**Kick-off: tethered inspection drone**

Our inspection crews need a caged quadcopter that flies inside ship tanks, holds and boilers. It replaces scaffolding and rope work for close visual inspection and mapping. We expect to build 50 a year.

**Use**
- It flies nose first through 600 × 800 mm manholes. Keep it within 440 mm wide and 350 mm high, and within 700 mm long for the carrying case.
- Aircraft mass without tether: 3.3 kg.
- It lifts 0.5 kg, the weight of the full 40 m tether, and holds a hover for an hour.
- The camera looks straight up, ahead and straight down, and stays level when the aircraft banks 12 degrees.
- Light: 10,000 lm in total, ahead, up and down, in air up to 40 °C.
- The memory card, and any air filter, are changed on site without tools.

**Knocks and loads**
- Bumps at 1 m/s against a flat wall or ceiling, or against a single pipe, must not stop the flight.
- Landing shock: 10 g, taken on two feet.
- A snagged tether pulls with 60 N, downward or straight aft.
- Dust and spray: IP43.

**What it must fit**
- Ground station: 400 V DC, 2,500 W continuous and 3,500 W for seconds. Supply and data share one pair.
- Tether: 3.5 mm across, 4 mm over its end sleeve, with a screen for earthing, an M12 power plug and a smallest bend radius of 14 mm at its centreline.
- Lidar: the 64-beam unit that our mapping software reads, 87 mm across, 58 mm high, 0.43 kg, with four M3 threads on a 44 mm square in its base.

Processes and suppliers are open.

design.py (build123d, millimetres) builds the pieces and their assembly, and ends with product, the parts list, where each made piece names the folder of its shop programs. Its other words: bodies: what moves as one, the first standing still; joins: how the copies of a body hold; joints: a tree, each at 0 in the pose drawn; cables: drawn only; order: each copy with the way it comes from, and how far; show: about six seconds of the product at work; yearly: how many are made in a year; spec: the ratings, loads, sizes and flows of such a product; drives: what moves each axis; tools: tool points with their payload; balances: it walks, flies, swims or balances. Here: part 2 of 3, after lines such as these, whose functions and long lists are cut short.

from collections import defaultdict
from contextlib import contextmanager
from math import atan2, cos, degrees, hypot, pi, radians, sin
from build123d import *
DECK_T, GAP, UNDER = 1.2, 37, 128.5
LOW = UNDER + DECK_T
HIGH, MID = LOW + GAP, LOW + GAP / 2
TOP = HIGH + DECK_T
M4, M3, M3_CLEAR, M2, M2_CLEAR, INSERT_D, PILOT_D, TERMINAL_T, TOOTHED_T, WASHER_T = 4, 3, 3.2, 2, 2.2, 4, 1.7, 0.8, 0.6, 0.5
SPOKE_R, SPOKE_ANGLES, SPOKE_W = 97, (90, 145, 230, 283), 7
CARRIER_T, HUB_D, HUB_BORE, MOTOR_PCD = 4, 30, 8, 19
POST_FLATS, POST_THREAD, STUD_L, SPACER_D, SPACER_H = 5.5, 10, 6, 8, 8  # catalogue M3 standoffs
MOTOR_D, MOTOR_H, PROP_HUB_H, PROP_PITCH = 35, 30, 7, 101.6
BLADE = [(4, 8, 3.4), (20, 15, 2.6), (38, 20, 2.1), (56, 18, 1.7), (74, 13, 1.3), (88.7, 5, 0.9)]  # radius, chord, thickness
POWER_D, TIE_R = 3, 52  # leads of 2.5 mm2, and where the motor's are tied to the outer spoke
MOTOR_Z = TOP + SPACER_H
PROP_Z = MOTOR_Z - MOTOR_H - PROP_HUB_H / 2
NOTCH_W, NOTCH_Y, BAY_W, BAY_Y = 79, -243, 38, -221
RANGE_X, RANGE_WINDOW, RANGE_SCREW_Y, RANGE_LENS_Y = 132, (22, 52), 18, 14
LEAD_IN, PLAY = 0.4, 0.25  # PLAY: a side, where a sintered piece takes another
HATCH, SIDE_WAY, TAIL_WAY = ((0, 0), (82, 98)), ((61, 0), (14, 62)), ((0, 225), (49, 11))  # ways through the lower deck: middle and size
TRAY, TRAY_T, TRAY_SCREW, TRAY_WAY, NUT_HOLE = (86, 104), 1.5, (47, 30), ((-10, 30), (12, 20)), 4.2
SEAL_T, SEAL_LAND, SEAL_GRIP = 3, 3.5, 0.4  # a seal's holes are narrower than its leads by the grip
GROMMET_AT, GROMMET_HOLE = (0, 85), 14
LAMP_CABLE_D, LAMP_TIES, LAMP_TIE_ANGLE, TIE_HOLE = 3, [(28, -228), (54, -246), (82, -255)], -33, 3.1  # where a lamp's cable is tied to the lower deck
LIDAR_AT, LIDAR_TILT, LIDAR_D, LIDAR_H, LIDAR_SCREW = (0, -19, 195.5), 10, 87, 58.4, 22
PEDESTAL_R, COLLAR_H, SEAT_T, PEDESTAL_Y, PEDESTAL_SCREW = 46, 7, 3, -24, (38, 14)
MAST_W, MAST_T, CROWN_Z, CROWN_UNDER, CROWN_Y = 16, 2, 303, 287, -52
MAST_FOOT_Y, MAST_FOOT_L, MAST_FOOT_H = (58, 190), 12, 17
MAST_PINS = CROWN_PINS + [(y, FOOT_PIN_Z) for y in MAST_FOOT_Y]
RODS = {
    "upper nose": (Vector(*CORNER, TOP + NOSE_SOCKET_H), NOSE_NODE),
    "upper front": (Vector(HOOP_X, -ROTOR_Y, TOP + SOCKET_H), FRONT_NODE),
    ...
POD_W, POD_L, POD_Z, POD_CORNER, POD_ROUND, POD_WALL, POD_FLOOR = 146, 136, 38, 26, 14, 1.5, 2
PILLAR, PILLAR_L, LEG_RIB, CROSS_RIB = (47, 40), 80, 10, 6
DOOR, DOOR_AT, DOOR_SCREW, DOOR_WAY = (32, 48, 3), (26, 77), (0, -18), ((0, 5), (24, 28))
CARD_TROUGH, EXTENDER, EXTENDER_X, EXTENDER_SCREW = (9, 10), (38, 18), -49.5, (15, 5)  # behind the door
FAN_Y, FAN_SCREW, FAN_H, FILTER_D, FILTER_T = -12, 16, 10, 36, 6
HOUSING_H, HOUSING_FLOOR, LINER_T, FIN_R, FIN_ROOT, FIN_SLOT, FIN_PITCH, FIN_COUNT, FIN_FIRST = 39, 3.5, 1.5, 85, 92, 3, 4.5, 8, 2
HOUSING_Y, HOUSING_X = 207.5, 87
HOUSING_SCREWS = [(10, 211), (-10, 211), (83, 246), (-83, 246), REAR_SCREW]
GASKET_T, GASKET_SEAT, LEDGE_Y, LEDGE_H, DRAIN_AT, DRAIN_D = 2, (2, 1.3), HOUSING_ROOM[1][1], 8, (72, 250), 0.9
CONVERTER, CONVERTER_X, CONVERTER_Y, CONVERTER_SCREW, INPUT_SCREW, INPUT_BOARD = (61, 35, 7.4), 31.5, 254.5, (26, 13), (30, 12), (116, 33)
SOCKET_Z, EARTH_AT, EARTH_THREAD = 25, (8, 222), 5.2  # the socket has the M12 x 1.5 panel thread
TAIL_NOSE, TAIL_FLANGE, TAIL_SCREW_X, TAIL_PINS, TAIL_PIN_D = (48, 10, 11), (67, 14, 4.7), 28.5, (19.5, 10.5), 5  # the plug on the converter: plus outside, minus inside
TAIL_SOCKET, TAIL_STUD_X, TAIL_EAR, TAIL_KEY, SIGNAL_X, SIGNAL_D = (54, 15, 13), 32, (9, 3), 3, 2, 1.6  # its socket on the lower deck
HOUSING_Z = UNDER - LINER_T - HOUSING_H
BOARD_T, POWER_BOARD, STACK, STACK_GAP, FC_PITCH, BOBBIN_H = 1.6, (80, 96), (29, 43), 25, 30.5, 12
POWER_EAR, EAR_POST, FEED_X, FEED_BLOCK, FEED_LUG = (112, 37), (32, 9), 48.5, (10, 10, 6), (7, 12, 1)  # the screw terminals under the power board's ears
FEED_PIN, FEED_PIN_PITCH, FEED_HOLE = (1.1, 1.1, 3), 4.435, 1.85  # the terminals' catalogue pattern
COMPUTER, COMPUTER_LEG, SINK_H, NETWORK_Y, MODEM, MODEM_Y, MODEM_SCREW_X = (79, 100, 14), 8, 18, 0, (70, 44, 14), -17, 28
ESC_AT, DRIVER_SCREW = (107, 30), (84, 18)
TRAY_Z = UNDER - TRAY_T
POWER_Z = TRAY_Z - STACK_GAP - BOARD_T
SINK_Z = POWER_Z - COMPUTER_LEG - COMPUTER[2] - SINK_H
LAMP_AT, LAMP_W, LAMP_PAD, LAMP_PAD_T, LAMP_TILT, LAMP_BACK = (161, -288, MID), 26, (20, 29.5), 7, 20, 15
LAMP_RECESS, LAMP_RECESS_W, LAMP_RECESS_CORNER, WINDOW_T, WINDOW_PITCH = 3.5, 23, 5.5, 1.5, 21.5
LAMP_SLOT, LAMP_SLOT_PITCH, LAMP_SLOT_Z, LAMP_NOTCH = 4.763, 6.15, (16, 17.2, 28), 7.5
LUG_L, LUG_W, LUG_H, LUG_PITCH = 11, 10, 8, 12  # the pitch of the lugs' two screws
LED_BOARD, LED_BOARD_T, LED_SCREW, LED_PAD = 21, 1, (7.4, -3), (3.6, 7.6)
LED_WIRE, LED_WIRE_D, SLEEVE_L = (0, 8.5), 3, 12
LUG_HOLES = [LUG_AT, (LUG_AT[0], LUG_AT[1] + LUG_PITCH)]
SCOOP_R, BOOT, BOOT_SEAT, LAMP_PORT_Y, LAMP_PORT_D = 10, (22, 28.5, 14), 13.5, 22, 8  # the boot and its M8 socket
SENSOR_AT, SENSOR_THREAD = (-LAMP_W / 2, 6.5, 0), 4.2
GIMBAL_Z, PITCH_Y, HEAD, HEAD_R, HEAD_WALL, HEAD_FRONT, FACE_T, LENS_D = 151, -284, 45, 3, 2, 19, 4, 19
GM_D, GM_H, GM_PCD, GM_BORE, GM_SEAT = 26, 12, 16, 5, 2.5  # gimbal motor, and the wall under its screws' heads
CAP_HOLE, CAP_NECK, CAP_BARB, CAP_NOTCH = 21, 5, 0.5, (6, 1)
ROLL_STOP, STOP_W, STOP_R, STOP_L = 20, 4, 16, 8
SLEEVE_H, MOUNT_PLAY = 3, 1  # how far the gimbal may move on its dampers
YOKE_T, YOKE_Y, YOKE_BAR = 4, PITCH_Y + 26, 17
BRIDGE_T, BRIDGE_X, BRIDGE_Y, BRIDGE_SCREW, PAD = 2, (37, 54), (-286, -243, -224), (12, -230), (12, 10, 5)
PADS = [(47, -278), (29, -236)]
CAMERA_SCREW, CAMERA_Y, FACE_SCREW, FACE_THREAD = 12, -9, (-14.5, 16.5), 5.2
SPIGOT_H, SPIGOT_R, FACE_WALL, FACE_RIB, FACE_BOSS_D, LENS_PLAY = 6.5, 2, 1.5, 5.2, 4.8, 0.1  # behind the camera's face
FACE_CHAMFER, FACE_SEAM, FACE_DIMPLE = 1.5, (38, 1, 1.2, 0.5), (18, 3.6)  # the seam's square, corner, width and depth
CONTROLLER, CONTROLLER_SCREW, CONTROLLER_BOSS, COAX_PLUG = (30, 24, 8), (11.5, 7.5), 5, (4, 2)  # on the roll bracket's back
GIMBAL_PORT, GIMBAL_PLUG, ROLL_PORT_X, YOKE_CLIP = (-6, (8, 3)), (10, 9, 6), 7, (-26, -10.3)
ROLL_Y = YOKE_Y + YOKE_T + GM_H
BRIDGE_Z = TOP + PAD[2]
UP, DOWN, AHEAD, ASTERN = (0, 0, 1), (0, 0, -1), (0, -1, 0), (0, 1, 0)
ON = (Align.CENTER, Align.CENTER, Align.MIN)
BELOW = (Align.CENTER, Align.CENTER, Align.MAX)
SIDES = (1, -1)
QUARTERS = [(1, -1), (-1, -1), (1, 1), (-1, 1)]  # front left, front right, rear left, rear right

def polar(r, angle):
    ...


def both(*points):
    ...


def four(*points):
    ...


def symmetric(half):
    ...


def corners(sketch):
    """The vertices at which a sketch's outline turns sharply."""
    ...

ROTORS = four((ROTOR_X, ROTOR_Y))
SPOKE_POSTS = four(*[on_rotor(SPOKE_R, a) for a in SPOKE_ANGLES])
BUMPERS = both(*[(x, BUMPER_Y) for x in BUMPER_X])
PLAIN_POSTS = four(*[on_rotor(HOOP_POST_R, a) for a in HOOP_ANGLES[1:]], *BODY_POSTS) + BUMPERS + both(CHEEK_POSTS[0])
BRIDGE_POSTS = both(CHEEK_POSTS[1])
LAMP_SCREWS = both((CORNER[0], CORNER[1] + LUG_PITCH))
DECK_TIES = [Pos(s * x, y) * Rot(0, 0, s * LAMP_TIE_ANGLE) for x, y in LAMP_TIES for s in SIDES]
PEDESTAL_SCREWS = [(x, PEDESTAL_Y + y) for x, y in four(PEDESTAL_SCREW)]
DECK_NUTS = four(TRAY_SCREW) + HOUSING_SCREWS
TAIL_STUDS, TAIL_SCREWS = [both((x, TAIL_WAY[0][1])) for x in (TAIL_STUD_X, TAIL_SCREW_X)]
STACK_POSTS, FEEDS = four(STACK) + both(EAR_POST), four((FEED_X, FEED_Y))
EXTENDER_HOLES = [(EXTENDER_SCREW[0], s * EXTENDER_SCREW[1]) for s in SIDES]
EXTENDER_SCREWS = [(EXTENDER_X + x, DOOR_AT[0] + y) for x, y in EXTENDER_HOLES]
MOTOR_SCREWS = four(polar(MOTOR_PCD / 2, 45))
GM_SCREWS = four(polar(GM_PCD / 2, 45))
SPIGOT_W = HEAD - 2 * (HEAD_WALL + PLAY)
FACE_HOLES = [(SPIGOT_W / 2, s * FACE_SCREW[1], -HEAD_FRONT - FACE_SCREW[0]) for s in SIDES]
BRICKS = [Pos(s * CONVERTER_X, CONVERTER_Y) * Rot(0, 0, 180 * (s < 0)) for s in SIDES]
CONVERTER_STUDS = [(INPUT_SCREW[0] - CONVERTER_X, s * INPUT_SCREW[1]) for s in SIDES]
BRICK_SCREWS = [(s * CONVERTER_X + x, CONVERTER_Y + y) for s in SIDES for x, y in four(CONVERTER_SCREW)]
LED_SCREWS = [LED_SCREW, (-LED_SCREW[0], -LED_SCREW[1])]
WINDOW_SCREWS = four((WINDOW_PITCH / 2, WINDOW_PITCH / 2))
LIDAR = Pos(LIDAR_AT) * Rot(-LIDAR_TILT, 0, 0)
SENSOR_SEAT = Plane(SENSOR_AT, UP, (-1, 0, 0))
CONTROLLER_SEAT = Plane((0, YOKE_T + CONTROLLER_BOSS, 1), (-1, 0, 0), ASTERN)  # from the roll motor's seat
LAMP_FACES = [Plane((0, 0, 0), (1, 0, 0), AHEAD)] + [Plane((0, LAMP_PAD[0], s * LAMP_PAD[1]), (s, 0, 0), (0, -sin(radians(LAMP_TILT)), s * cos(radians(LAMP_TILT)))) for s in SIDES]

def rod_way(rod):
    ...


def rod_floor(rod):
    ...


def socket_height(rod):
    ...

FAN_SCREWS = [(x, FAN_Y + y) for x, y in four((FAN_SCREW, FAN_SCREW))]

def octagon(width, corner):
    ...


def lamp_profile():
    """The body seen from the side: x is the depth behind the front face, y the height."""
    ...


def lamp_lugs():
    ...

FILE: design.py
def lamp_recess():
    with BuildSketch() as recess:
        Polygon(*octagon(LAMP_RECESS_W, LAMP_RECESS_CORNER), align=None)
        fillet(recess.vertices(), 2.5)
    return recess.sketch


def make_lamp_body():
    profile, lugs, recess = lamp_profile(), lamp_lugs(), lamp_recess()
    low, through, top = LAMP_SLOT_Z
    with BuildPart() as body:
        extrude(Plane.YZ * profile, amount=LAMP_W / 2, both=True)
        extrude(Plane.YZ.offset(-LAMP_W / 2) * lugs, amount=LUG_L, dir=(-1, 0, 0))
        for end, depth in ((top, LAMP_NOTCH), (through, LAMP_BACK + 3)):  # slots between the fins
            with BuildSketch(Plane.XZ):
                with GridLocations(LAMP_SLOT_PITCH, low + end, 4, 2):
                    SlotCenterToCenter(end - low, LAMP_SLOT, rotation=90)
            extrude(amount=-depth, mode=Mode.SUBTRACT)
        for face in LAMP_FACES:
            extrude(face * recess, amount=LAMP_RECESS, dir=-face.z_dir, mode=Mode.SUBTRACT)
            with Locations(face):
                with Locations(*WINDOW_SCREWS):
                    Cylinder(M2 / 2, 4, align=BELOW, mode=Mode.SUBTRACT)
                with Locations(*LED_SCREWS):
                    Cylinder(M2 / 2, 12, align=BELOW, mode=Mode.SUBTRACT)
                with Locations(LED_WIRE):
                    Cylinder(LED_WIRE_D / 2, 16, align=BELOW, mode=Mode.SUBTRACT)
        with Locations(*LUG_HOLES):
            Cylinder(M3 / 2, GAP, mode=Mode.SUBTRACT)
        with Locations(SENSOR_SEAT):
            Cylinder(M2 / 2, SENSOR_THREAD, align=BELOW, mode=Mode.SUBTRACT)
    return body.part


def make_lamp_boot():
    """A saddle in the body's scoop. It holds the lamp's socket, and the LEDs' and the thermistor's wires are potted in its well."""
    with BuildPart() as boot:
        with BuildSketch(Plane.YZ):
            with Locations((LAMP_BACK + SCOOP_R / 2, 0)):
                Circle(SCOOP_R)
            Rectangle(BOOT[1], BOOT[2], align=(Align.MIN, Align.CENTER), mode=Mode.INTERSECT)
        extrude(amount=BOOT[0] / 2, both=True)
        with Locations((0, LAMP_PORT_Y - 1)):
            Box(6, 11, BOOT[2], mode=Mode.SUBTRACT)
        with Locations(Plane.YZ), Locations((LAMP_PORT_Y, 0)):
            Cylinder(LAMP_PORT_D / 2 + 0.1, BOOT[0] / 2, align=BELOW, mode=Mode.SUBTRACT)
        with Locations(LAMP_FACES[0].offset(-BOOT_SEAT)), Locations(LED_SCREW):
            Cylinder(M2_CLEAR / 2, BOOT_SEAT, align=ON, mode=Mode.SUBTRACT)
            Cylinder(2.2, BOOT[1], align=BELOW, mode=Mode.SUBTRACT)
    return boot.part


def make_lamp_window():
    with BuildPart() as window:
        with BuildSketch():
            RectangleRounded(LAMP_W, LAMP_W, 2)
            with Locations(*WINDOW_SCREWS):
                Circle(M2_CLEAR / 2, mode=Mode.SUBTRACT)
        extrude(amount=WINDOW_T)
    return window.part


# ---- Gimbal
def make_gimbal_bridge():
    tip, notch, back = BRIDGE_Y
    with BuildPart() as bridge:
        with BuildSketch() as plan:
            Polygon(*symmetric([(BRIDGE_X[0], notch), (BRIDGE_X[0], tip), (BRIDGE_X[1], tip), (BRIDGE_X[1], notch - 4), (BRIDGE_X[0], back)]), align=None)
            fillet([v for v in plan.vertices() if v.Y > tip + 1], 10)
            fillet(corners(plan.sketch_local), 1.5)
            with Locations(*both(BRIDGE_SCREW)):
                Circle(M3_CLEAR / 2, mode=Mode.SUBTRACT)
            with Locations(*BRIDGE_POSTS):  # two raised screw heads stand in these: they place the bridge, and take a knock before the dampers shear
                Circle(2.75 + MOUNT_PLAY, mode=Mode.SUBTRACT)
        extrude(amount=BRIDGE_T)
    return bridge.part


def make_damper():
    """Soft polyurethane damping foam, dynamic modulus 0.17 MPa: four give 16 N/mm and 50 Hz under the gimbal, against the rotors' 233 to 350 Hz."""
    with BuildPart() as damper:
        with BuildSketch():
            RectangleRounded(*PAD[:2], 2)
        extrude(amount=PAD[2])
    return damper.part


def make_roll_bracket():
    """It hangs from the bridge and carries the roll motor and the gimbal's controller; the origin is the middle of the motor's seat."""
    top, reach = BRIDGE_Z - GIMBAL_Z, BRIDGE_SCREW[1] - ROLL_Y
    with BuildPart() as bracket:
        with BuildSketch(Plane.XZ):
            Circle(GM_D / 2)
            Polygon((-GM_D / 2 + 0.5, 0), (GM_D / 2 - 0.5, 0), (17, top - 8), (17, top), (-17, top), (-17, top - 8), align=None)
            Circle(GM_BORE / 2 + 0.5, mode=Mode.SUBTRACT)
            with Locations(*GM_SCREWS):
                Circle(M2_CLEAR / 2, mode=Mode.SUBTRACT)
        extrude(amount=-YOKE_T)
        with Locations(Plane.XZ.offset(-YOKE_T)), Locations(*GM_SCREWS):
            Cylinder(2.2, YOKE_T - GM_SEAT, align=ON, mode=Mode.SUBTRACT)
        with Locations((0, 0, top)):
            Box(34, reach + 5, 8, align=(Align.CENTER, Align.MIN, Align.MAX))
        with Locations((0, 0, HIGH - MOUNT_PLAY - GIMBAL_Z)):  # wings under the deck catch the gimbal before the dampers peel
            Box(BAY_W + 12, 8, 3, align=(Align.CENTER, Align.MIN, Align.MAX))
        with Locations(*[Rot(0, s * ROLL_STOP, 0) * Pos(s * STOP_W, -STOP_L / 2, STOP_R) for s in SIDES]):  # the roll stops
            Box(STOP_W, STOP_L, STOP_W)
        with Locations(*[(x, reach, top) for x, _ in both(BRIDGE_SCREW)]):
            Cylinder(INSERT_D / 2, 6.8, align=BELOW, mode=Mode.SUBTRACT)
        with Locations(CONTROLLER_SEAT), Locations(*both(CONTROLLER_SCREW)):
            Cylinder(2.6, CONTROLLER_BOSS, align=BELOW)
            Cylinder(PILOT_D / 2, CONTROLLER_BOSS + 1, align=BELOW, mode=Mode.SUBTRACT)
    return bracket.part


def make_yoke():
    """An L from the roll motor to the pitch motor; the origin is where the two axes cross."""
    inner, back = -HEAD / 2 - GM_H, YOKE_Y - PITCH_Y
    roll, pitch = Plane((0, back, 0), z_dir=ASTERN), Plane((inner - YOKE_T, 0, 0), z_dir=(1, 0, 0))
    with BuildPart() as yoke:
        with BuildSketch() as plan:
            Polygon((0, back), (0, back + YOKE_T), (inner - YOKE_T, back + YOKE_T), (inner - YOKE_T, 0), (inner, 0), (inner, back), align=None)
            fillet(plan.vertices().sort_by_distance((inner - YOKE_T, back + YOKE_T, 0))[0], 10)
            fillet(plan.vertices().sort_by_distance((inner, back, 0))[0], 7)
        extrude(amount=YOKE_BAR / 2, both=True)
        with Locations((0, back, STOP_R + STOP_W / 2)):  # a finger reaches over the roll motor, between the bracket's stops
            Box(STOP_W, YOKE_T, 3 * STOP_W, align=(Align.CENTER, Align.MIN, Align.MAX))
            Box(STOP_W, YOKE_T + STOP_L, STOP_W, align=(Align.CENTER, Align.MIN, Align.MAX))
        with Locations(roll, pitch):
            Cylinder(GM_D / 2, YOKE_T, align=ON)
            Cylinder(GM_BORE / 2 + 0.5, YOKE_T, align=ON, mode=Mode.SUBTRACT)
            with Locations(*GM_SCREWS):
                Cylinder(M2_CLEAR / 2, YOKE_T, align=ON, mode=Mode.SUBTRACT)
                Cylinder(2.2, YOKE_T - GM_SEAT, align=ON, mode=Mode.SUBTRACT)
        with Locations((inner, 0, 0)):  # the camera's cable runs inside the arm
            Box(YOKE_T, GM_D / 2 + 5, 2.5, align=(Align.MAX, Align.MIN, Align.CENTER), mode=Mode.SUBTRACT)
        with BuildSketch(Plane.XZ.offset(-back)):  # a clip for the pitch motor's lead
            with Locations(YOKE_CLIP):
                Circle(2.9)
                Circle(1.6, mode=Mode.SUBTRACT)
                Rectangle(1, 3, align=(Align.CENTER, Align.MAX), mode=Mode.SUBTRACT)
        extrude(amount=-YOKE_T)
    return yoke.part


def head_body(wall):
    half = HEAD / 2 - wall
    with BuildPart() as body:
        with BuildSketch(Plane.YZ):
            Circle(half)
            Rectangle(HEAD, 2 * half, align=(Align.MAX, Align.CENTER))
        extrude(amount=half, both=True)
        fillet([e for e in body.edges() if abs(abs(e.center().X) - half) < 0.01 and e.center().Y > 1 - HEAD], HEAD_R - wall)
        split(bisect_by=Plane((0, -HEAD_FRONT, 0), z_dir=ASTERN))
    return body.part


def make_camera_shell():
    outside, room = head_body(0), head_body(HEAD_WALL)
    with BuildPart() as shell:
        add(outside)
        add(room, mode=Mode.SUBTRACT)
        with Locations(Plane.YZ.offset(-HEAD / 2)):
            Cylinder(GM_PCD / 2 + 3, GM_SEAT, align=ON)
        with Locations(Plane.YZ.offset(HEAD / 2)):
            Cylinder(CAP_HOLE / 2 + 1.5, CAP_NECK, align=BELOW)
        with BuildSketch(Plane.YZ):
            Circle(GM_BORE / 2 + 0.5)
            with Locations(*GM_SCREWS):
                Circle(M2_CLEAR / 2)
        extrude(amount=-HEAD, mode=Mode.SUBTRACT)
        with BuildSketch(Plane.YZ):  # a key reaches the motor's screws through the large hole
            Circle(CAP_HOLE / 2)
            with Locations(*[(FACE_SCREW[0], s * FACE_SCREW[1]) for s in SIDES]):
                Circle(1.2)
        extrude(amount=HEAD, mode=Mode.SUBTRACT)
    return shell.part


def make_camera_cap():
    """Three arms snap behind the shell's neck; their sloping barbs take up the play and let go when the cap is prised."""
    r, barb = CAP_HOLE / 2 - PLAY, CAP_HOLE / 2 + CAP_BARB
    with BuildPart() as arm:
        with BuildSketch(Plane.XZ):
            Polygon((r - 1, 1.8), (r, 1.8), (r, 0.1 - CAP_NECK), (barb, -CAP_NECK - 0.4), (r - 0.2, -CAP_NECK - 2), (r - 1, -CAP_NECK - 2), align=None)
        revolve(axis=Axis.Z, revolution_arc=30)
    with BuildPart() as cap:
        Cylinder(GM_D / 2, 3, align=ON)
        fillet(cap.edges().group_by(Axis.Z)[-1], 2)
        Cylinder(barb, 1.6, align=ON, mode=Mode.SUBTRACT)
        with PolarLocations(GM_D / 2 - 1, 3, start_angle=75):  # notches for a fingernail
            Box(4, *CAP_NOTCH, align=ON, mode=Mode.SUBTRACT)
        with PolarLocations(0, 3):
            add(arm.part)
    return cap.part


def rounded_square(width, corner):
    with BuildSketch() as square:
        RectangleRounded(width, width, corner)
    return square.sketch


def face_pockets():
    """They leave a rim, a collar round the lens, a rib to each of the camera's screws, and two corners for the shell's screws"""
    room = SPIGOT_W - 2 * FACE_WALL
    with BuildSketch() as pockets:
        Rectangle(room, room)
        Circle(LENS_D / 2 + LENS_PLAY + FACE_WALL, mode=Mode.SUBTRACT)
        for screw in four((CAMERA_SCREW, CAMERA_SCREW)):
            SlotCenterPoint(Vector(screw) / 2, screw, FACE_RIB, mode=Mode.SUBTRACT)
        with Locations(*[(CAMERA_SCREW + HEAD / 4, s * (CAMERA_SCREW + HEAD / 4)) for s in SIDES]):
            Rectangle(HEAD / 2, HEAD / 2, mode=Mode.SUBTRACT)
        fillet(corners(pockets.sketch_local), 1.8)
    return pockets.sketch


def make_camera_face():
    """The camera's heat sink: a collar holds the lens barrel in thermal paste, and four bosses its board. Drawn looking along z, with its back on z = 0."""
    spigot, pockets, depth = rounded_square(SPIGOT_W, SPIGOT_R), face_pockets(), HEAD_FRONT + CAMERA_Y
    (seam, corner, width, sunk), (dimple, dimple_d) = FACE_SEAM, FACE_DIMPLE
    with BuildPart() as face:
        with BuildSketch():
            RectangleRounded(HEAD, HEAD, HEAD_R)
        extrude(amount=FACE_T)
        chamfer(face.edges().group_by(Axis.Z)[-1], FACE_CHAMFER)
        with BuildSketch(Plane.XY.offset(FACE_T)):
            RectangleRounded(seam + width, seam + width, corner + width / 2)
            RectangleRounded(seam - width, seam - width, corner - width / 2, mode=Mode.SUBTRACT)
            with Locations(*four((dimple, dimple))):
                Circle(dimple_d / 2)
        extrude(amount=-sunk, mode=Mode.SUBTRACT)
        extrude(spigot, amount=SPIGOT_H, dir=DOWN)
        Hole(LENS_D / 2 + LENS_PLAY)
        chamfer(face.edges().group_by(Axis.Z)[0], LEAD_IN)
        extrude(Plane.XY.offset(-SPIGOT_H) * pockets, amount=SPIGOT_H + FACE_T - FACE_WALL, dir=UP, mode=Mode.SUBTRACT)
        with Locations(*[(x, y, -depth) for x, y in four((CAMERA_SCREW, CAMERA_SCREW))]):
            Cylinder(FACE_BOSS_D / 2, depth - SPIGOT_H, align=ON)
            Cylinder(M2 / 2, FACE_THREAD, align=ON, mode=Mode.SUBTRACT)
        with Locations(*[Plane(hole, z_dir=(1, 0, 0)) for hole in FACE_HOLES]):
            Cylinder(M2 / 2, FACE_THREAD, align=BELOW, mode=Mode.SUBTRACT)
    return face.part


# ---- Bought parts
def cap_screw(d, length):
    head, key = {2: (3.8, 1.5), 3: (5.5, 2.5), 4: (7, 3)}[d]
    with BuildPart() as screw:
        Cylinder(head / 2, d, align=ON)
        Cylinder(d / 2, length, align=BELOW)
        with BuildSketch(Plane.XY.offset(d)):
            RegularPolygon(key / 2, 6, major_radius=False)
        extrude(amount=-0.55 * d, mode=Mode.SUBTRACT)
    return screw.part


def make_thumb_screw():
    """DIN 464 M3 x 10."""
    with BuildPart() as screw:
        with Locations((0, 0, 5)):
            Cylinder(6, 2.5, align=ON)
        chamfer(screw.edges().filter_by(GeomType.CIRCLE), 0.3)
        Cylinder(3, 5, align=ON)
        Cylinder(M3 / 2, 10, align=BELOW)
    return screw.part


def standoff(length, stud=False):
    """A hexagon on z = 0, tapped M3 at both ends, or with a stud below."""
    depth = min(POST_THREAD, length - 1.5)
    with BuildPart() as post:
        with BuildSketch():
            RegularPolygon(POST_FLATS / 2, 6, major_radius=False)
        extrude(amount=length)
        with Locations((0, 0, length)):
            Cylinder(M3 / 2, depth, align=BELOW, mode=Mode.SUBTRACT)
        if stud:
            Cylinder(M3 / 2, STUD_L, align=BELOW)
        else:
            Cylinder(M3 / 2, depth, align=ON, mode=Mode.SUBTRACT)
    return post.part


def make_spacer():
    """Round, with two flats for a spanner; its stud clamps the upper deck to a post."""
    with BuildPart() as spacer:
        with BuildSketch():
            Circle(SPACER_D / 2)
            Rectangle(SPACER_D - 1, SPACER_D + 1, mode=Mode.INTERSECT)
        extrude(amount=SPACER_H)
        with Locations((0, 0, SPACER_H)):
            Cylinder(M3 / 2, SPACER_H - 1.5, align=BELOW, mode=Mode.SUBTRACT)
        Cylinder(M3 / 2, STUD_L, align=BELOW)
    return spacer.part


def make_tapping_screw():
    with BuildPart() as screw:
        Cylinder(2.1, 1.8, align=ON)
        fillet(screw.edges().group_by(Axis.Z)[-1], 0.7)
        Cylinder(1.1, 6.5, align=BELOW)
    return screw.part


def locknut(d, flats, body, height):
    with BuildPart() as nut:
        with BuildSketch():
            RegularPolygon(flats / 2, 6, major_radius=False)
        extrude(amount=body)
        Cylinder(0.47 * flats, height, align=ON)
        Hole(d / 2)
    return nut.part


def ring(outer, inner, z0, z1):
    with BuildPart() as tube:
        with BuildSketch(Plane.XY.offset(z0)):
            Circle(outer / 2)
            if inner:
                Circle(inner / 2, mode=Mode.SUBTRACT)
        extrude(amount=z1 - z0)
    return tube.part


def module(size, holes=(), depth=5, at=(0, 0), plugs=()):
    """A bought electronic unit on z = 0, with M3 holes from below and plain blocks for sockets on top."""
    with BuildPart() as unit:
        with BuildSketch():
            with Locations(at):
                RectangleRounded(*size[:2], 1.5)
        extrude(amount=size[2])
        for hole in holes:
            with Locations(hole):
                Cylinder(M3 / 2, depth, align=ON, mode=Mode.SUBTRACT)
        for plug in plugs:
            with Locations((*plug, size[2])):
                Box(8, 4.5, 2, align=ON)
    return unit.part


def keyed(width, height):
    with BuildSketch() as key:
        Rectangle(width, height)
        with Locations((0, height / 2)):
            Rectangle(width / 3, height / 3)
    return key.sketch


def with_sockets(body, *sockets):
    """A unit with a keyed socket in its side at each (middle, outward way, width, height)."""
    cuts = [(Plane(point, Vector(UP).cross(Vector(way)), way) * keyed(width, height), -Vector(way)) for point, way, width, height in sockets]
    with BuildPart() as unit:
        add(body)
        for mouth, inward in cuts:
            extrude(mouth, amount=3, dir=inward, mode=Mode.SUBTRACT)
    return unit.part


def make_gimbal_controller():
    """A potted block on its board. Below, the airframe's cable and the roll motor plug in; at the sides, the pitch motor and the camera."""
    width, height, depth = CONTROLLER
    with BuildPart() as controller:
        Box(width, height, BOARD_T, align=ON)
        with Locations((0, -height / 2)):
            Box(width, 2 * height / 3, depth, align=(Align.CENTER, Align.MIN, Align.MIN))
        with Locations(*both(CONTROLLER_SCREW)):
            Hole(1.2)
    below = [((x, -height / 2, depth / 2), AHEAD, *size) for x, size in (GIMBAL_PORT, (ROLL_PORT_X, (7, 2)))]
    beside = [((s * width / 2, -height / 6, depth / 2), (s, 0, 0), *size) for s, size in zip(SIDES, ((7, 2), COAX_PLUG))]
    return with_sockets(controller.part, *below, *beside)

def make_gimbal_plug():
    """An angled plug as it sits in its socket, whose mouth is z = 0; its cable leaves along y."""
    nose = keyed(*[size + 0.04 for size in GIMBAL_PORT[1]])
    with BuildPart() as plug:
        with Locations((0, 1.5)):
            Box(*GIMBAL_PLUG, align=ON)
        fillet(plug.edges().group_by(Axis.Z)[-1], 1)
        extrude(nose, amount=3, dir=DOWN)
    return plug.part


def make_card_extender():
    """A board with a push-push microSD socket at its -x end; its flat lead stands in the computer's own slot."""
    with BuildPart() as extender:
        Box(*EXTENDER, BOARD_T, align=BELOW)
        with Locations((-EXTENDER[0] / 2, 0)):
            Box(15, 15, 2.4, align=(Align.MIN, Align.CENTER, Align.MIN))
        with Locations(*EXTENDER_HOLES):
            Hole(M3_CLEAR / 2)
    return with_sockets(extender.part, ((-EXTENDER[0] / 2, 0, 1), (-1, 0, 0), 11.5, 1.2))


def make_tail_plug():
    """The live half, with shrouded contacts; its flange stands on z = 0."""
    flange, top = TAIL_FLANGE[2], TAIL_FLANGE[2] + TAIL_NOSE[2]
    with BuildPart() as plug:
        with BuildSketch():
            RectangleRounded(*TAIL_NOSE[:2], 4)
        extrude(amount=top)
        chamfer(plug.edges().group_by(Axis.Z)[-1], 0.8)
        with BuildSketch():
            SlotOverall(*TAIL_FLANGE[:2])
        extrude(amount=flange)
        with BuildSketch(Plane.XY.offset(top)):
            with Locations(*both(*[(x, 0) for x in TAIL_PINS])):
                Circle(TAIL_PIN_D / 2)
            with Locations(*both((SIGNAL_X, 0))):
                Circle(SIGNAL_D / 2)
            with Locations((0, TAIL_NOSE[1] / 2)):  # keyway
                Rectangle(TAIL_KEY, TAIL_KEY)
        extrude(amount=-7, mode=Mode.SUBTRACT)
        with Locations(*[(s * TAIL_SCREW_X, 0, flange) for s in SIDES]):
            CounterBoreHole(M3_CLEAR / 2, 3, M3_CLEAR)
    return plug.part


def make_tail_socket():
    """It stands on z = 0, open below; its pins float, and its leads leave on top."""
    depth = TAIL_NOSE[2] - GASKET_SEAT[1] - LINER_T - DECK_T + 0.5
    with BuildPart() as socket:
        with BuildSketch():
            RectangleRounded(*TAIL_SOCKET[:2], 5)
        extrude(amount=TAIL_SOCKET[2])
        with BuildSketch():
            SlotCenterToCenter(2 * TAIL_STUD_X, TAIL_EAR[0])
            with Locations(*both((TAIL_STUD_X, 0))):
                Circle(M3_CLEAR / 2, mode=Mode.SUBTRACT)
        extrude(amount=TAIL_EAR[1])
        with BuildSketch():
            RectangleRounded(TAIL_NOSE[0] + 2 * PLAY, TAIL_NOSE[1] + 2 * PLAY, 4 + PLAY)
        extrude(amount=depth, mode=Mode.SUBTRACT)
        with BuildSketch(Plane.XY.offset(depth)):
            with Locations(*both(*[(x, 0) for x in TAIL_PINS])):
                Circle(TAIL_PIN_D / 2 - 0.05)
            with Locations(*both((SIGNAL_X, 0))):
                Circle(SIGNAL_D / 2 - 0.05)
            with Locations((0, TAIL_NOSE[1] / 2)):  # key
                Rectangle(TAIL_KEY - 2 * PLAY, TAIL_KEY - 2 * PLAY)
        extrude(amount=1 - depth)
    return socket.part


def make_feed_terminal():
    """A tapped brass block that hangs from z = 0 by eight solder pins."""
    with BuildPart() as terminal:
        Box(*FEED_BLOCK, align=BELOW)
        with GridLocations(FEED_PIN_PITCH, FEED_PIN_PITCH, 3, 3):
            Box(*FEED_PIN, align=ON)
        Hole(M4 / 2)
    return terminal.part


def make_feed_lug():
    """Its tongue lies under z = 0; the barrel stands up at +x and takes two leads."""
    (d, height, t), reach = FEED_LUG, SIDE_WAY[0][0] - FEED_X
    with BuildPart() as lug:
        with BuildSketch():
            Circle(M4 + 0.5)
            Rectangle(reach, d - 1, align=(Align.MIN, Align.CENTER))
            Circle(M4 / 2 + 0.15, mode=Mode.SUBTRACT)
        extrude(amount=-t)
        with Locations((reach, 0, -t)):
            Cylinder(d / 2, height, align=ON)
    return lug.part


def make_modem():
    """Ethernet, 12 V and the line, from right to left."""
    sockets = [((x, MODEM[1] / 2, MODEM[2] / 2), ASTERN, *size) for x, size in ((-20, (11.8, 7)), (0, (6, 4.5)), (20, (5, 4)))]
    return with_sockets(module(MODEM, both((MODEM_SCREW_X, 0)), 6), *sockets)


def make_motor_base():
    """It hangs from z = 0; four M3 on the usual 19 mm circle."""
    with BuildPart() as base:
        Cylinder(HUB_D / 2 + 1, 5, align=BELOW)
        chamfer(base.edges().group_by(Axis.Z)[0], 1.5)
        Cylinder(6.5, 23, align=BELOW)
        Hole(5.5)
        with Locations(*MOTOR_SCREWS):
            Hole(M3 / 2)
    return base.part


def make_motor_stator():
    """28 x 14 laminations with twelve wound teeth"""
    with BuildPart() as stator:
        with BuildSketch(Plane.XY.offset(-6)):
            Circle(8.5)
            with PolarLocations(10.8, 12):
                RectangleRounded(6, 3.8, 1)
            Circle(6.5, mode=Mode.SUBTRACT)
        extrude(amount=-18)
    return stator.part


def make_motor_bell():
    """Bell with fourteen magnets and the 5 mm shaft, which ends in the M5 propeller thread."""
    with BuildPart() as bell:
        with BuildSketch(Plane.XZ):
            Polygon((0, -1), (0, -45), (2.5, -45), (2.5, -MOTOR_H), (7, -MOTOR_H), (7, -28), (14, -28), (MOTOR_D / 2, -25), (MOTOR_D / 2, -8), (16.2, -8), (16.2, -24), (13.5, -26), (3.4, -26), (3.4, -23), (2.5, -23), (2.5, -1), align=None)
        revolve(axis=Axis.Z)
        with Locations((0, 0, -15.5)), PolarLocations(15.4, 14):
            Box(2, 5, 14)
        with Locations((0, 0, -27)), PolarLocations(10.2, 6):
            Cylinder(2.6, 3, mode=Mode.SUBTRACT)
    return bell.part


def propeller(hand):
    """7 x 4 inch, three blades; hand 1 turns anticlockwise, seen from above."""
    with BuildPart() as blade:
        for r, chord, thick in BLADE:
            with BuildSketch(Plane.YZ.offset(r)):
                with BuildLine():
                    twist = Rot(0, 0, min(degrees(atan2(PROP_PITCH, 2 * pi * r)), 26))
                    lead, back, trail, belly = [(twist * Pos(p)).position for p in ((chord / 2, 0), (0, 0.7 * thick), (-chord / 2, 0), (0, -0.3 * thick))]
                    ThreePointArc(lead, back, trail)
                    ThreePointArc(trail, belly, lead)
                make_face()
        loft()
    with BuildPart() as prop:
        Cylinder(7, PROP_HUB_H)
        with PolarLocations(0, 3):
            add(blade.part)
        Hole(2.5)
        if hand < 0:
            mirror(about=Plane.XZ, mode=Mode.REPLACE)
    return prop.part


def make_lidar_base():
    with BuildPart() as base:
        with BuildSketch(Plane.XZ):
            Polygon((0, 0), (LIDAR_D / 2, 0), (LIDAR_D / 2, 13), (41, 20), (37, 25), (0, 25), align=None)
        revolve(axis=Axis.Z)
        with Locations((0, 0, 4)), PolarLocations(41.5, 24, start_angle=-62, angular_range=317):  # cooling fins
            Box(7, 6, 25, align=ON, mode=Mode.SUBTRACT)
        with Locations((0, 46, 7)):  # plug
            Cylinder(5.5, 20, rotation=(90, 0, 0))
        with Locations(*four((LIDAR_SCREW, LIDAR_SCREW))):
            Cylinder(M3 / 2, 6, align=ON, mode=Mode.SUBTRACT)
        with Locations((0, 0, 25)):
            Cylinder(6, 12, align=BELOW, mode=Mode.SUBTRACT)
    return base.part


def make_lidar_window():
    with BuildPart() as window:
        with BuildSketch(Plane.XZ):
            Polygon((35, 25), (36.5, 25), (35, 52), (33.5, 52), align=None)
        revolve(axis=Axis.Z)
    return window.part


def make_lidar_cap():
    with BuildPart() as cap:
        with Locations((0, 0, 52)):
            Cylinder(35.3, LIDAR_H - 52, align=ON)
        fillet(cap.edges().group_by(Axis.Z)[-1], 2)
        with Locations(*[(x, y, LIDAR_H) for x, y in four((LIDAR_SCREW, LIDAR_SCREW))]):  # for the heat sink, which isn't fitted
            Cylinder(1.25, 4, align=BELOW, mode=Mode.SUBTRACT)
    return cap.part


def make_lidar_scanner():
    """The turret with its two lenses"""
    with BuildPart() as turret:
        with Locations((0, 0, 26)):
            Cylinder(30, 25, align=ON)
        with Locations((0, 0, 13)):
            Cylinder(5.97, 13, align=ON)
        with Locations((-11, -30, 38), (11, -30, 38)):
            Cylinder(8, 16, rotation=(90, 0, 0), mode=Mode.SUBTRACT)
    return turret.part


def make_rangefinder():
    with BuildPart() as finder:
        Box(20, 48, 20, align=ON)
        with Locations((0, RANGE_LENS_Y), (0, -RANGE_LENS_Y)):
            Cylinder(9.5, GAP + 1, align=ON)
        with Locations((0, RANGE_LENS_Y, GAP - 2), (0, -RANGE_LENS_Y, GAP - 2)):
            Cylinder(7.5, 3, align=ON, mode=Mode.SUBTRACT)
        with Locations((0, RANGE_SCREW_Y), (0, -RANGE_SCREW_Y)):
            Cylinder(M3 / 2, 6, align=ON, mode=Mode.SUBTRACT)
    return with_sockets(finder.part, ((10, 0, 10), (1, 0, 0), 7, 3))


def make_gimbal_stator():
    """On z = 0, with the wound core, the bearings and the encoder inside the rotor's bell."""
    with BuildPart() as stator:
        Cylinder(GM_D / 2, 4, align=ON)
        Cylinder(11, 8.5, align=ON)
        Hole(3.53)
        with Locations(*GM_SCREWS):
            Cylinder(M2 / 2, 4, align=ON, mode=Mode.SUBTRACT)
    return with_sockets(stator.part, ((0, -GM_D / 2, 1.8), AHEAD, 7, 2))


def make_gimbal_rotor():
    with BuildPart() as rotor:
        with BuildSketch(Plane.XZ):
            Polygon((GM_BORE / 2, 0.5), (3.5, 0.5), (3.5, 8.5), (5, 8.5), (5, 8.8), (11.3, 8.8), (11.3, 4.3), (GM_D / 2, 4.3), (GM_D / 2, GM_H), (GM_BORE / 2, GM_H), align=None)
        revolve(axis=Axis.Z)
        with Locations(*GM_SCREWS):
            Hole(M2 / 2)
    return rotor.part


def make_camera_module():
    """Sensor board on z = 0 with its processor behind, and the lens in its ring."""
    length = HEAD_FRONT + FACE_T + CAMERA_Y
    with BuildPart() as camera:
        Box(30, 30, BOARD_T, align=BELOW)
        Box(18, 18, 16, align=BELOW)
        Cylinder(LENS_D / 2, length, align=ON)
        with Locations((0, 0, length)):
            Cone(5.5, LENS_D / 2 - 1.2, 3, align=BELOW, mode=Mode.SUBTRACT)
        with Locations(*four((CAMERA_SCREW, CAMERA_SCREW))):
            Hole(1.2)
    return with_sockets(camera.part, ((-9, 0, CAMERA_Y), (-1, 0, 0), *COAX_PLUG))


def make_lens():
    with BuildPart() as lens:
        with BuildSketch(Plane.XZ):
            with BuildLine():
                Polyline((0, 2), (0, 0), (5.4, 0))
                ThreePointArc((5.4, 0), (2.9, 1.5), (0, 2))
            make_face()
        revolve(axis=Axis.Z)
    return lens.part


def make_hot_label():
    """A triangle that stands on the middle of its base."""
    with BuildPart() as label:
        with BuildSketch() as sign:
            Polygon((-6, 0), (6, 0), (0, 10.4), align=None)
            fillet(sign.vertices(), 0.8)
        extrude(amount=0.2)
    return label.part


def make_led():
    with BuildPart() as led:
        Box(7, 7, 1.4, align=ON)
    return led.part


def make_computer():
    """It hangs from z = 0 on its four standoffs: carrier board, module and finned sink. Its two RJ45 sockets face the pod's sides, 32 mm away."""
    width, length, height = COMPUTER
    middle, bottom = -COMPUTER_LEG - height / 2, SINK_Z - POWER_Z
    with BuildPart() as computer:
        with Locations(*four(STACK)):
            Cylinder(3, COMPUTER_LEG, align=BELOW)
            Cylinder(M3 / 2, 7, align=BELOW, mode=Mode.SUBTRACT)
        with Locations((0, 0, middle)):
            Box(*COMPUTER)
        with Locations((0, 0, bottom)):
            with GridLocations(5, 0, 12, 1):
                Box(1.5, 60, SINK_H, align=ON)
            with Locations(*FAN_SCREWS):
                Cylinder(3, SINK_H, align=ON)
                Cylinder(M3 / 2, 8, align=ON, mode=Mode.SUBTRACT)
        with Locations((0, 0, bottom + SINK_H)), Locations(*EXTENDER_SCREWS):
            Cylinder(M3 / 2, 5, align=ON, mode=Mode.SUBTRACT)
    network = [((s * width / 2, NETWORK_Y, middle), (s, 0, 0), 11.8, 7) for s in SIDES]
    small = [((x, -length / 2, middle), AHEAD, 6, 3) for x in (-15, 6, 16)]  # supply, camera, flight controller
    card = ((-width / 2, DOOR_AT[0], middle), (-1, 0, 0), 11.5, 1.2)
    return with_sockets(computer.part, *network, *small, card)


def make_fan():
    with BuildPart() as fan:
        with BuildSketch():
            RectangleRounded(40, 40, 3)
            Circle(18.5, mode=Mode.SUBTRACT)
            Circle(9)
            with PolarLocations(14, 7):
                Rectangle(11, 3, rotation=20)
            with Locations(*four((FAN_SCREW, FAN_SCREW))):  # the 40 mm fan's 32 mm square
                Circle(1.7, mode=Mode.SUBTRACT)
        extrude(amount=FAN_H)
    return fan.part


def make_converter():
    """400 V goes in at its +x end, and 25 V comes out on top at the other."""
    return module(CONVERTER, four(CONVERTER_SCREW) + CONVERTER_STUDS, CONVERTER[2])


def make_bobbin():
    with BuildPart() as bobbin:
        Cylinder(3.4, BOBBIN_H, align=ON)
        Cylinder(M3 / 2, 6, align=BELOW)
        with Locations((0, 0, BOBBIN_H)):
            Cylinder(M3 / 2, 5, align=BELOW, mode=Mode.SUBTRACT)
    return bobbin.part


def make_flight_controller():
    with BuildPart() as controller:
        with BuildSketch():
            RectangleRounded(38, 38, 3)
            with Locations(*four((FC_PITCH / 2, FC_PITCH / 2))):
                Circle(M3_CLEAR / 2, mode=Mode.SUBTRACT)
        extrude(amount=BOARD_T)
        Box(36, 20, 5, align=ON)
        Box(20, 36, 5, align=ON)
    return with_sockets(controller.part, *[((18 * x, 18 * y, 3.2), (x, y, 0), 16, 2) for x, y in ((1, 0), (-1, 0), (0, 1), (0, -1))])


def make_deck_nut():
    with BuildPart() as nut:
        Cylinder(3.15, 1.5, align=ON)
        Cylinder(NUT_HOLE / 2, 0.9, align=BELOW)
        Hole(M3 / 2)
    return nut.part


def ring_lug(d):
    """For a screw of that size; its barrel lies along y."""
    with BuildPart() as lug:
        with BuildSketch():
            Circle(d + 0.3)
            Rectangle(d, 2 * d + 1, align=(Align.CENTER, Align.MIN))
            Circle(d / 2 + 0.1, mode=Mode.SUBTRACT)
        extrude(amount=TERMINAL_T)
        with Locations(Plane((0, 2 * d, d / 2 + 0.3), z_dir=ASTERN)):
            Cylinder(d / 2 + 0.2, 5, align=ON)
    return lug.part


def cable_tie(half):
    """Drawn tight round what lies within that half outline."""
    with BuildPart() as tie:
        with BuildSketch(Plane.YZ):
            Polygon(*symmetric(half), align=None)
            offset(amount=1)
            Polygon(*symmetric(half), align=None, mode=Mode.SUBTRACT)
        extrude(amount=1.25, both=True)
        with Locations((0, half[0][0] + 2.4, half[0][1] + 1.2)):
            Box(4, 3.5, 4)
    return tie.part


def make_cable_tie():
    """Round a spoke, whose top is z = 0, and the three leads beneath it."""
    return cable_tie([(1.5 * POWER_D, -CARRIER_T - POWER_D), (1.5 * POWER_D, -CARRIER_T), (SPOKE_W / 2 + 0.1, 0)])


def make_deck_tie():
    """Through two holes of the deck, whose underside is z = 0, and over a lamp's cable."""
    return cable_tie([(2.1, DECK_T + LAMP_CABLE_D), (2.1, 0)])


def make_grommet():
    """Split, so that it goes round the lidar's cable once the plug has passed the deck; its groove starts on z = 0."""
    with BuildPart() as grommet:
        with Locations((0, 0, DECK_T / 2)):
            Cylinder(GROMMET_HOLE / 2 + 1, DECK_T + 4)
        fillet(grommet.edges().filter_by(GeomType.CIRCLE), 1)
        with BuildSketch():
            Circle(GROMMET_HOLE)
            Circle(GROMMET_HOLE / 2, mode=Mode.SUBTRACT)
        extrude(amount=DECK_T, mode=Mode.SUBTRACT)
        Hole(4)
        Box(0.3, GROMMET_HOLE, GROMMET_HOLE, align=(Align.CENTER, Align.MIN, Align.CENTER), mode=Mode.SUBTRACT)
    return grommet.part


def inlet(d, flats):
    """The half of a round connector that has the pins, and the outer thread; it seats on z = 0."""
    with BuildPart() as socket:
        with BuildSketch():
            RegularPolygon(flats / 2, 6, major_radius=False)
        extrude(amount=3)
        Cylinder(d / 2, 8, align=BELOW)
        Cylinder(d / 2, 11, align=ON)
        with Locations((0, 0, 4)):
            Cylinder(d / 2 - 1.5, 7, align=ON, mode=Mode.SUBTRACT)
            with PolarLocations(d / 6, 3):
                Cylinder(d / 20, 6, align=ON)
    return socket.part


def coupler(d, outer, length, cable):
    """The live half, with shrouded contacts and the coupling nut, as it sits on the inlet; its lead leaves along z."""
    with BuildPart() as plug:
        with BuildSketch(Plane.XZ):
            Polygon((d / 2, 4.5), (outer / 2, 4.5), (outer / 2, 15), (outer / 2 - 0.7, 15), (outer / 2 - 0.7, 0.7 * length), (cable / 2 + 1, length), (0, length), (0, 11.5), (d / 2, 11.5), align=None)
        revolve(axis=Axis.Z)
    return plug.part


# ---- Where each copy sits, in the order of assembly
places, bodies, joins, order = defaultdict(list), defaultdict(list, frame=[]), [], []
benches = [order]


def copies(piece, spots, body="frame"):
    names = [f"{piece}-{len(places[piece]) + k + 1}" for k in range(len(spots))]
    places[piece] += spots
    bodies[body] += names
    return names


def step(names, way, travel):
    benches[-1].append({"put": names, "from": list(Vector(way).normalized()), "travel": travel} if benches[-1] else {"put": names})
    return names


def put(piece, spots, way=UP, travel=45, body="frame"):
    return step(copies(piece, spots, body), way, travel)


def drive_in(piece, spots, body="frame", travel=22):
    """Screws, nuts and inserts come along their own axes."""
    return put(piece, spots, Plane(spots[0]).z_dir, travel, body)


@contextmanager
def aside(name, way, travel):
    benches.append([])
    yield
    steps = benches.pop()
    benches[-1].append({"group": name, "steps": steps})
    step(["@" + name], way, travel)


def join(first, second, how):
    joins.extend([a, b, how] for a, b in zip(first, second * len(first) if len(second) == 1 else second))


def tie_on(piece, spots, holder):
    ties = copies(piece, spots)
    benches[-1].append({"put": ties, "in_place": "tied"})
    join(ties, holder, "tie")


def at(points, z, frame=Pos()):
    return [frame * Pos(x, y, z) for x, y in points]


def under(points, z, frame=Pos()):
    return [frame * Pos(x, y, z) * Rot(180, 0, 0) for x, y in points]


def facing(point, way):
    return Plane(point, z_dir=way).location


def turned(sx, sy):
    """Turns a flat piece of the left rear quarter over into another quarter."""
    return Rot(180 * (sy < 0), 180 * (sx < 0), 0)


def fit_rod(rod, side, name, holder):
    start, node, way = [Vector(side * v.X, v.Y, v.Z) for v in (*RODS[rod], rod_way(rod))]
    rise = 1 if way.Z > 0 else -1
    stick = put(name + " rod", [facing(node - way * (rod_floor(rod) + 0.1), -way)], -way, 35)  # pushed home at the crown or the foot
    socket = put(name + " socket", [Plane(start - Vector(0, 0, rise * socket_height(rod)), (way.X, way.Y, 0), (0, 0, rise)).location], -way, 30)
    join(stick + stick, holder + socket, "glue")  # toughened two-part epoxy; the rod's ends are abraded and the bores cleared of powder


# The lower deck and what stands on it
lower_deck = put("Lower deck", [Pos(0, 0, UNDER)])
join(drive_in("Deck nut", at(DECK_NUTS, LOW)), lower_deck, "press")  # self-clinching, of the kind for hard sheet; their screws draw them into the deck
join(put("Deck stud", at(TAIL_STUDS, UNDER), DOWN, 15), lower_deck, "press")
put("Tail socket", at([TAIL_WAY[0]], LOW), travel=15)
drive_in("Locknut M3", at(TAIL_STUDS, LOW + TAIL_EAR[1]))
put("Post", at(SPOKE_POSTS + PLAIN_POSTS + BRIDGE_POSTS, LOW))  # each is held by its flats while its screw goes in
drive_in("Screw M3x8", under(SPOKE_POSTS + PLAIN_POSTS + BRIDGE_POSTS, UNDER))
put("Front duct wall", [Pos(0, 0, MID) * turned(s, -1) for s in SIDES])
put("Rear duct wall", [Pos(0, 0, MID) * turned(s, 1) for s in SIDES])
put("Side panel", [Pos(0, 0, MID) * turned(s, 1) for s in SIDES])
put("Cheek", [Pos(*post, MID) * turned(s, 1) for s, post in zip(SIDES, BRIDGE_POSTS)])
put("Bumper", at(BUMPERS, MID))
put("Pillar", at(four(PILLAR), UNDER - PILLAR_L), DOWN)
drive_in("Screw M3x8", at(four(PILLAR), LOW))

# The converter plugs itself in as it is offered up. Five screws free it, and its lid then lifts off the fuse
BRICK_Z, LID_Z = HOUSING_Z + HOUSING_FLOOR + CONVERTER[2], UNDER - LINER_T
INPUT_STUDS = [(x, CONVERTER_Y + y) for x, y in four(INPUT_SCREW)]
EARTH = Pos(*EARTH_AT, HOUSING_Z + LEDGE_H) * Rot(0, 0, 90)
TAIL_PLUG_Z = HOUSING_Z + LEDGE_H + STACK_GAP
TETHER_PORT = facing((0, HOUSING_Y, HOUSING_Z + SOCKET_Z), AHEAD)
with aside("converter", DOWN, 60):
    put("Converter housing", [Pos(0, 0, HOUSING_Z)])
    put("Toothed washer", [EARTH])  # its teeth bite the bare ledge, under the lug
    put("Earth lug", [EARTH * Pos(0, 0, TOOTHED_T)])
    drive_in("Earth screw", [EARTH * Pos(0, 0, TOOTHED_T + TERMINAL_T)], travel=45)
    put("Converter", [Pos(0, 0, HOUSING_Z + HOUSING_FLOOR) * brick for brick in BRICKS])  # on thermal paste
    drive_in("Screw M3x10", under(BRICK_SCREWS, HOUSING_Z))
    drive_in("Board standoff", at(INPUT_STUDS, BRICK_Z), travel=40)
    put("Input board", [Pos(0, CONVERTER_Y, BRICK_Z + SPACER_H)])
    drive_in("Screw M3x6", at(INPUT_STUDS, BRICK_Z + SPACER_H + BOARD_T), travel=40)
    drive_in("Tether socket", [TETHER_PORT])
    drive_in("Stack standoff", at(TAIL_SCREWS, HOUSING_Z + LEDGE_H), travel=45)
    put("Tail plug", at([TAIL_WAY[0]], TAIL_PLUG_Z), travel=15)
    drive_in("Screw M3x6", at(TAIL_SCREWS, TAIL_PLUG_Z + TAIL_FLANGE[2] - M3_CLEAR))
    join(put("Gasket", [Pos(0, 0, LID_Z - GASKET_T)]), put("Liner", [Pos(0, 0, LID_Z)]), "glue")
drive_in("Screw M3x45", under(HOUSING_SCREWS, HOUSING_Z), travel=55)

# Electronics between the decks; the harness is laid in from above, and the ways into the pod are sealed round it
thermal_pads = put("Thermal pad", at(four(ESC_AT), LOW))
join(thermal_pads, lower_deck, "glue")
join(put("Speed controller", [Pos(x, y, LOW + 1) * Rot(0, 0, 180 * (y < 0)) for x, y in four(ESC_AT)]), thermal_pads, "glue")
RANGE_SCREWS = [(0, s * RANGE_SCREW_Y) for s in SIDES]


def fit_rangefinder(frame):
    step(copies("Rangefinder", [frame]) + copies("Rangefinder lens", at([(0, s * RANGE_LENS_Y) for s in SIDES], GAP - 2, frame)), Plane(frame).z_dir, 45)
    drive_in("Screw M3x6", under(RANGE_SCREWS, -DECK_T, frame))


def stick_seal(piece, way, z, plate):
    for half in (Pos(*way, z), Pos(*way, z + SEAL_T) * Rot(0, 180, 0)):
        join(put(piece, [half], travel=15), plate, "glue")


fit_rangefinder(Pos(-RANGE_X, 0, LOW))
for piece, way in zip(("Left seal", "Right seal"), both(SIDE_WAY[0])):
    stick_seal(piece, way, LOW, lower_deck)
tie_on("Deck tie", [Pos(0, 0, UNDER) * tie for tie in DECK_TIES], lower_deck)

# The upper deck, with lidar and mast
with aside("upper deck", UP, 60):
    upper_deck = put("Upper deck", [Pos(0, 0, HIGH)])
    with aside("mast", UP, 30):
        put("Mast plate", [Plane.YZ.offset(-MAST_W / 2 - MAST_T).location])
        put("Mast pin", at(MAST_PINS, -MAST_W / 2, Plane.YZ.location), (1, 0, 0))
        put("Crown", [Pos()], (1, 0, 0))
        mast_feet = put("Mast foot", [Pos(0, y, TOP) for y in MAST_FOOT_Y], (1, 0, 0))
        join(drive_in("Insert M3", under([(0, y) for y in MAST_FOOT_Y], TOP)), mast_feet, "press")
        put("Mast plate", [Plane.YZ.offset(MAST_W / 2).location], (1, 0, 0))
        for s in SIDES:
            drive_in("Screw M3x8", [facing((s * (MAST_W / 2 + MAST_T), y, z), (s, 0, 0)) for y, z in MAST_PINS[2:]])
    drive_in("Screw M3x6", under([(0, y) for y in MAST_FOOT_Y], HIGH))
    with aside("lidar", AHEAD, 120):
        pedestal = put("Pedestal", [Pos(0, PEDESTAL_Y, TOP)])
        join(drive_in("Insert M3", under(PEDESTAL_SCREWS, TOP)), pedestal, "press")
        step(copies("Lidar base", [LIDAR]) + copies("Lidar window", [LIDAR]) + copies("Lidar cap", [LIDAR]) + copies("Lidar scanner", [LIDAR], "scanner"), Plane(LIDAR).z_dir, 30)
        drive_in("Screw M3x8", under(four((LIDAR_SCREW, LIDAR_SCREW)), -SEAT_T, LIDAR), travel=45)
    drive_in("Screw M3x6", under(PEDESTAL_SCREWS, HIGH))
    put("Grommet", at([GROMMET_AT], HIGH), travel=10)
    put("Lamp driver", [Pos(s * DRIVER_SCREW[0], 0, HIGH) * Rot(180, 0, 180 * (s < 0)) for s in SIDES], DOWN)
    drive_in("Screw M3x5", at(four(DRIVER_SCREW), TOP))
    fit_rangefinder(Pos(RANGE_X, 0, HIGH) * Rot(0, 180, 0))
drive_in("Screw M3x8", at(PLAIN_POSTS, TOP))
drive_in("Spacer", at(SPOKE_POSTS, TOP))
put("Limit sleeve", at(BRIDGE_POSTS, TOP), travel=15)
drive_in("Screw M3x12", at(BRIDGE_POSTS, TOP + SLEEVE_H))

# The tray goes in from below, and the harness is plugged in round it
FC_SCREWS, POWER_TOP = four((FC_PITCH / 2, FC_PITCH / 2)), POWER_Z + BOARD_T
FEED_Z, EXTENDER_Z = POWER_Z - FEED_BLOCK[2], SINK_Z + SINK_H
with aside("stack", DOWN, 110):
    power_board = put("Power board", [Pos(0, 0, POWER_Z)])
    join(put("Feed terminal", at(FEEDS, POWER_Z), DOWN, 15), power_board, "solder")
    drive_in("Stack standoff", at(both(EAR_POST), POWER_TOP))
    drive_in("Locknut M3", under(both(EAR_POST), POWER_Z))
    drive_in("Soft mount", at(FC_SCREWS, POWER_TOP))
    drive_in("Locknut M3", under(FC_SCREWS, POWER_Z))
    put("Flight controller", [Pos(0, 0, POWER_TOP + BOBBIN_H)])
    drive_in("Screw M3x6", at(FC_SCREWS, POWER_TOP + BOBBIN_H + BOARD_T))
    put("Computer", [Pos(0, 0, POWER_Z)], DOWN)
    drive_in("Stack standoff", at(four(STACK), POWER_TOP))
    put("Fan", [Pos(0, FAN_Y, SINK_Z - FAN_H)], DOWN)
    drive_in("Screw M3x16", under(FAN_SCREWS, SINK_Z - FAN_H))
    with aside("tray", UP, 30):
        tray = put("Tray", [Pos(0, 0, TRAY_Z)])
        put("Modem", [Pos(0, MODEM_Y, UNDER)])
        drive_in("Screw M3x6", under(both((MODEM_SCREW_X, MODEM_Y)), TRAY_Z))
    drive_in("Screw M3x6", at(STACK_POSTS, UNDER))
    stick_seal("Tray seal", TRAY_WAY[0], UNDER, tray)
drive_in("Screw M3x5", under(four(TRAY_SCREW), TRAY_Z), travel=100)
put("Feed lug", [Pos(x, y, FEED_Z) * Rot(0, 0, 180 * (x < 0)) for x, y in FEEDS], DOWN, 20)  # the seals hold each pair of leads over its own terminal
drive_in("Screw M4x6", under(FEEDS, FEED_Z - FEED_LUG[2]))
put("Card extender", [Pos(EXTENDER_X, DOOR_AT[0], EXTENDER_Z)], DOWN, 25)
drive_in("Screw M3x5", under(EXTENDER_SCREWS, EXTENDER_Z - BOARD_T))

# Lamps
LAMPS = [Pos(s * LAMP_AT[0], *LAMP_AT[1:]) * turned(s, 1) for s in SIDES]
LAMP_PORT = facing((-BOOT[0] / 2, LAMP_PORT_Y, 0), (-1, 0, 0))
for k, lamp in enumerate(LAMPS):
    with aside(f"lamp {k + 1}", AHEAD, 60):  # its lugs meet both decks on thermal paste
        lamp_body = put("Lamp body", [lamp])
        drive_in("Lamp sensor", [lamp * SENSOR_SEAT.location])
        drive_in("Screw M2x4", [lamp * SENSOR_SEAT.offset(TERMINAL_T).location])
        for face in (lamp * plane.location for plane in LAMP_FACES):
            out = Plane(face).z_dir
            join(put("Wire sleeve", at([LED_WIRE], -LAMP_RECESS, face), out, 20), lamp_body, "glue")  # silicone cement, good to 200 C
            led_board = put("LED board", [face * Pos(0, 0, -LAMP_RECESS)], out, 15)  # on thermal paste
            join(put("LED", [face * Pos(0, 0, LED_BOARD_T - LAMP_RECESS) * Rot(0, 0, 45)], out, 15), led_board, "solder")
            drive_in("Screw M2x4", at(LED_SCREWS, LED_BOARD_T - LAMP_RECESS, face))
            put("Lamp window", [face], out, 15)
            drive_in("Window screw", at(WINDOW_SCREWS, WINDOW_T, face))
        boot = put("Lamp boot", [lamp], ASTERN, 30)
        drive_in("Screw M2x6", under([LED_SCREW], -BOOT_SEAT, lamp * LAMP_FACES[0].location))
        join(drive_in("Lamp socket", [lamp * LAMP_PORT]), boot, "glue")
        out = (SIDES[k], 0, 0)
        join(put("Hot label", [Plane((SIDES[k] * (LAMP_AT[0] + LAMP_W / 2), LAMP_AT[1] + 7.5, MID + 11), (0, SIDES[k], 0), out).location], out, 15), lamp_body, "glue")
    drive_in("Screw M3x8", under([LAMP_SCREWS[k]], UNDER))  # with the cage's two screws it keeps the lamp's aim
    drive_in("Lamp plug", [lamp * LAMP_PORT], travel=10)

# Rotors: diagonal partners turn alike
ROTOR_NAMES = ["front left rotor", "front right rotor", "rear left rotor", "rear right rotor"]
BLADE_ANGLES = (20, 50, 80, 10)
for k, (name, (sx, sy), hub, angle) in enumerate(zip(ROTOR_NAMES, QUARTERS, ROTORS, BLADE_ANGLES)):
    motor = Pos(*hub, MOTOR_Z)
    with aside(name + " unit", UP, 60):
        carrier = put("Motor carrier", [motor * Pos(0, 0, CARRIER_T / 2) * turned(sx, sy)])
        step(copies("Motor base", [motor]) + copies("Motor stator", [motor]) + copies("Motor bearing", [motor * Pos(0, 0, z) for z in (-6, -23)]) + copies("Motor bell", [motor], name), DOWN, 20)
        drive_in("Screw M3x8", at(MOTOR_SCREWS, CARRIER_T, motor))
        x, y = polar(TIE_R, SPOKE_ANGLES[-1])
        tie_on("Cable tie", [motor * Pos(sx * x, sy * y, CARRIER_T) * Rot(0, 0, degrees(atan2(sy * y, sx * x)))], carrier)
        put("Propeller CCW" if sx == sy else "Propeller CW", [Pos(*hub, PROP_Z) * Rot(0, 0, angle)], DOWN, 25, name)
        drive_in("Locknut M5", under([hub], PROP_Z - PROP_HUB_H / 2), name)
    drive_in("Screw M3x10", at(SPOKE_POSTS[k::4], MOTOR_Z + CARRIER_T))

# Gimbal
HEAD_AT = Pos(0, PITCH_Y, GIMBAL_Z)
ROLL = Plane((0, ROLL_Y, GIMBAL_Z), (1, 0, 0), AHEAD).location
PITCH = HEAD_AT * Plane.YZ.offset(-HEAD / 2 - GM_H).location
FACE = HEAD_AT * Plane.XZ.offset(HEAD_FRONT).location
CAMERA = HEAD_AT * Plane.XZ.offset(-CAMERA_Y).location
GIMBAL_BOARD = Pos(0, ROLL_Y, GIMBAL_Z) * CONTROLLER_SEAT.location
GIMBAL_SOCKET = GIMBAL_BOARD * Plane((GIMBAL_PORT[0], -CONTROLLER[1] / 2, CONTROLLER[2] / 2), (1, 0, 0), AHEAD).location
dampers = put("Damper", at(both(*PADS), TOP), travel=15)
join(dampers, upper_deck, "glue")
join(dampers, put("Gimbal bridge", [Pos(0, 0, BRIDGE_Z)], travel=15), "glue")

with aside("gimbal", AHEAD, 110):  # it is wired and tried on the bench; only the camera's small plug goes through the shafts
    bracket = put("Roll bracket", [Pos(0, ROLL_Y, GIMBAL_Z)])
    join(drive_in("Insert M3", at(both(BRIDGE_SCREW), BRIDGE_Z)), bracket, "press")
    step(copies("Gimbal stator", [ROLL]) + copies("Gimbal rotor", [ROLL], "yoke"), AHEAD, 20)
    drive_in("Screw M2x5", under(GM_SCREWS, -GM_SEAT, ROLL))
    put("Yoke", [HEAD_AT], AHEAD, 20, "yoke")
    drive_in("Screw M2x5", at(GM_SCREWS, GM_H + GM_SEAT, ROLL), "yoke")
    step(copies("Gimbal stator", [PITCH], "yoke") + copies("Gimbal rotor", [PITCH], "head"), AHEAD, 40)
    drive_in("Screw M2x5", under(GM_SCREWS, -GM_SEAT, PITCH), "yoke")
    camera_shell = put("Camera shell", [HEAD_AT], AHEAD, 50, "head")
    drive_in("Screw M2x5", at(GM_SCREWS, GM_H + GM_SEAT, PITCH), "head", 55)
    with aside("camera", AHEAD, 35):
        put("Camera face", [FACE], body="head")
        step(copies("Camera module", [CAMERA], "head") + copies("Camera lens", [FACE * Pos(0, 0, FACE_T - 3)], "head"), ASTERN, 25)
        join(["Camera lens-1"], ["Camera module-1"], "glue")
        drive_in("Screw M2x6", under(four((CAMERA_SCREW, CAMERA_SCREW)), -BOARD_T, CAMERA), "head")
    drive_in("Screw M2x6", [HEAD_AT * facing((HEAD / 2, FACE_SCREW[0], s * FACE_SCREW[1]), (1, 0, 0)) for s in SIDES], "head")
    join(put("Camera cap", [HEAD_AT * facing((HEAD / 2, 0, 0), (1, 0, 0))], (1, 0, 0), 12, "head"), camera_shell, "snap")
    put("Gimbal controller", [GIMBAL_BOARD], ASTERN, 20)
    drive_in("Tapping screw", at(both(CONTROLLER_SCREW), BOARD_T, GIMBAL_BOARD))
drive_in("Screw M3x8", at(both(BRIDGE_SCREW), BRIDGE_Z + BRIDGE_T))  # these two and one plug free the gimbal; the bridge stays on its dampers
join(put("Gimbal plug", [GIMBAL_SOCKET], DOWN, 20), ["Gimbal controller-1"], "press")  # from below, through the lower deck's bay

# Pod, legs and anchor; no lead ends in the pod
FILTER = Pos(0, FAN_Y, POD_Z)
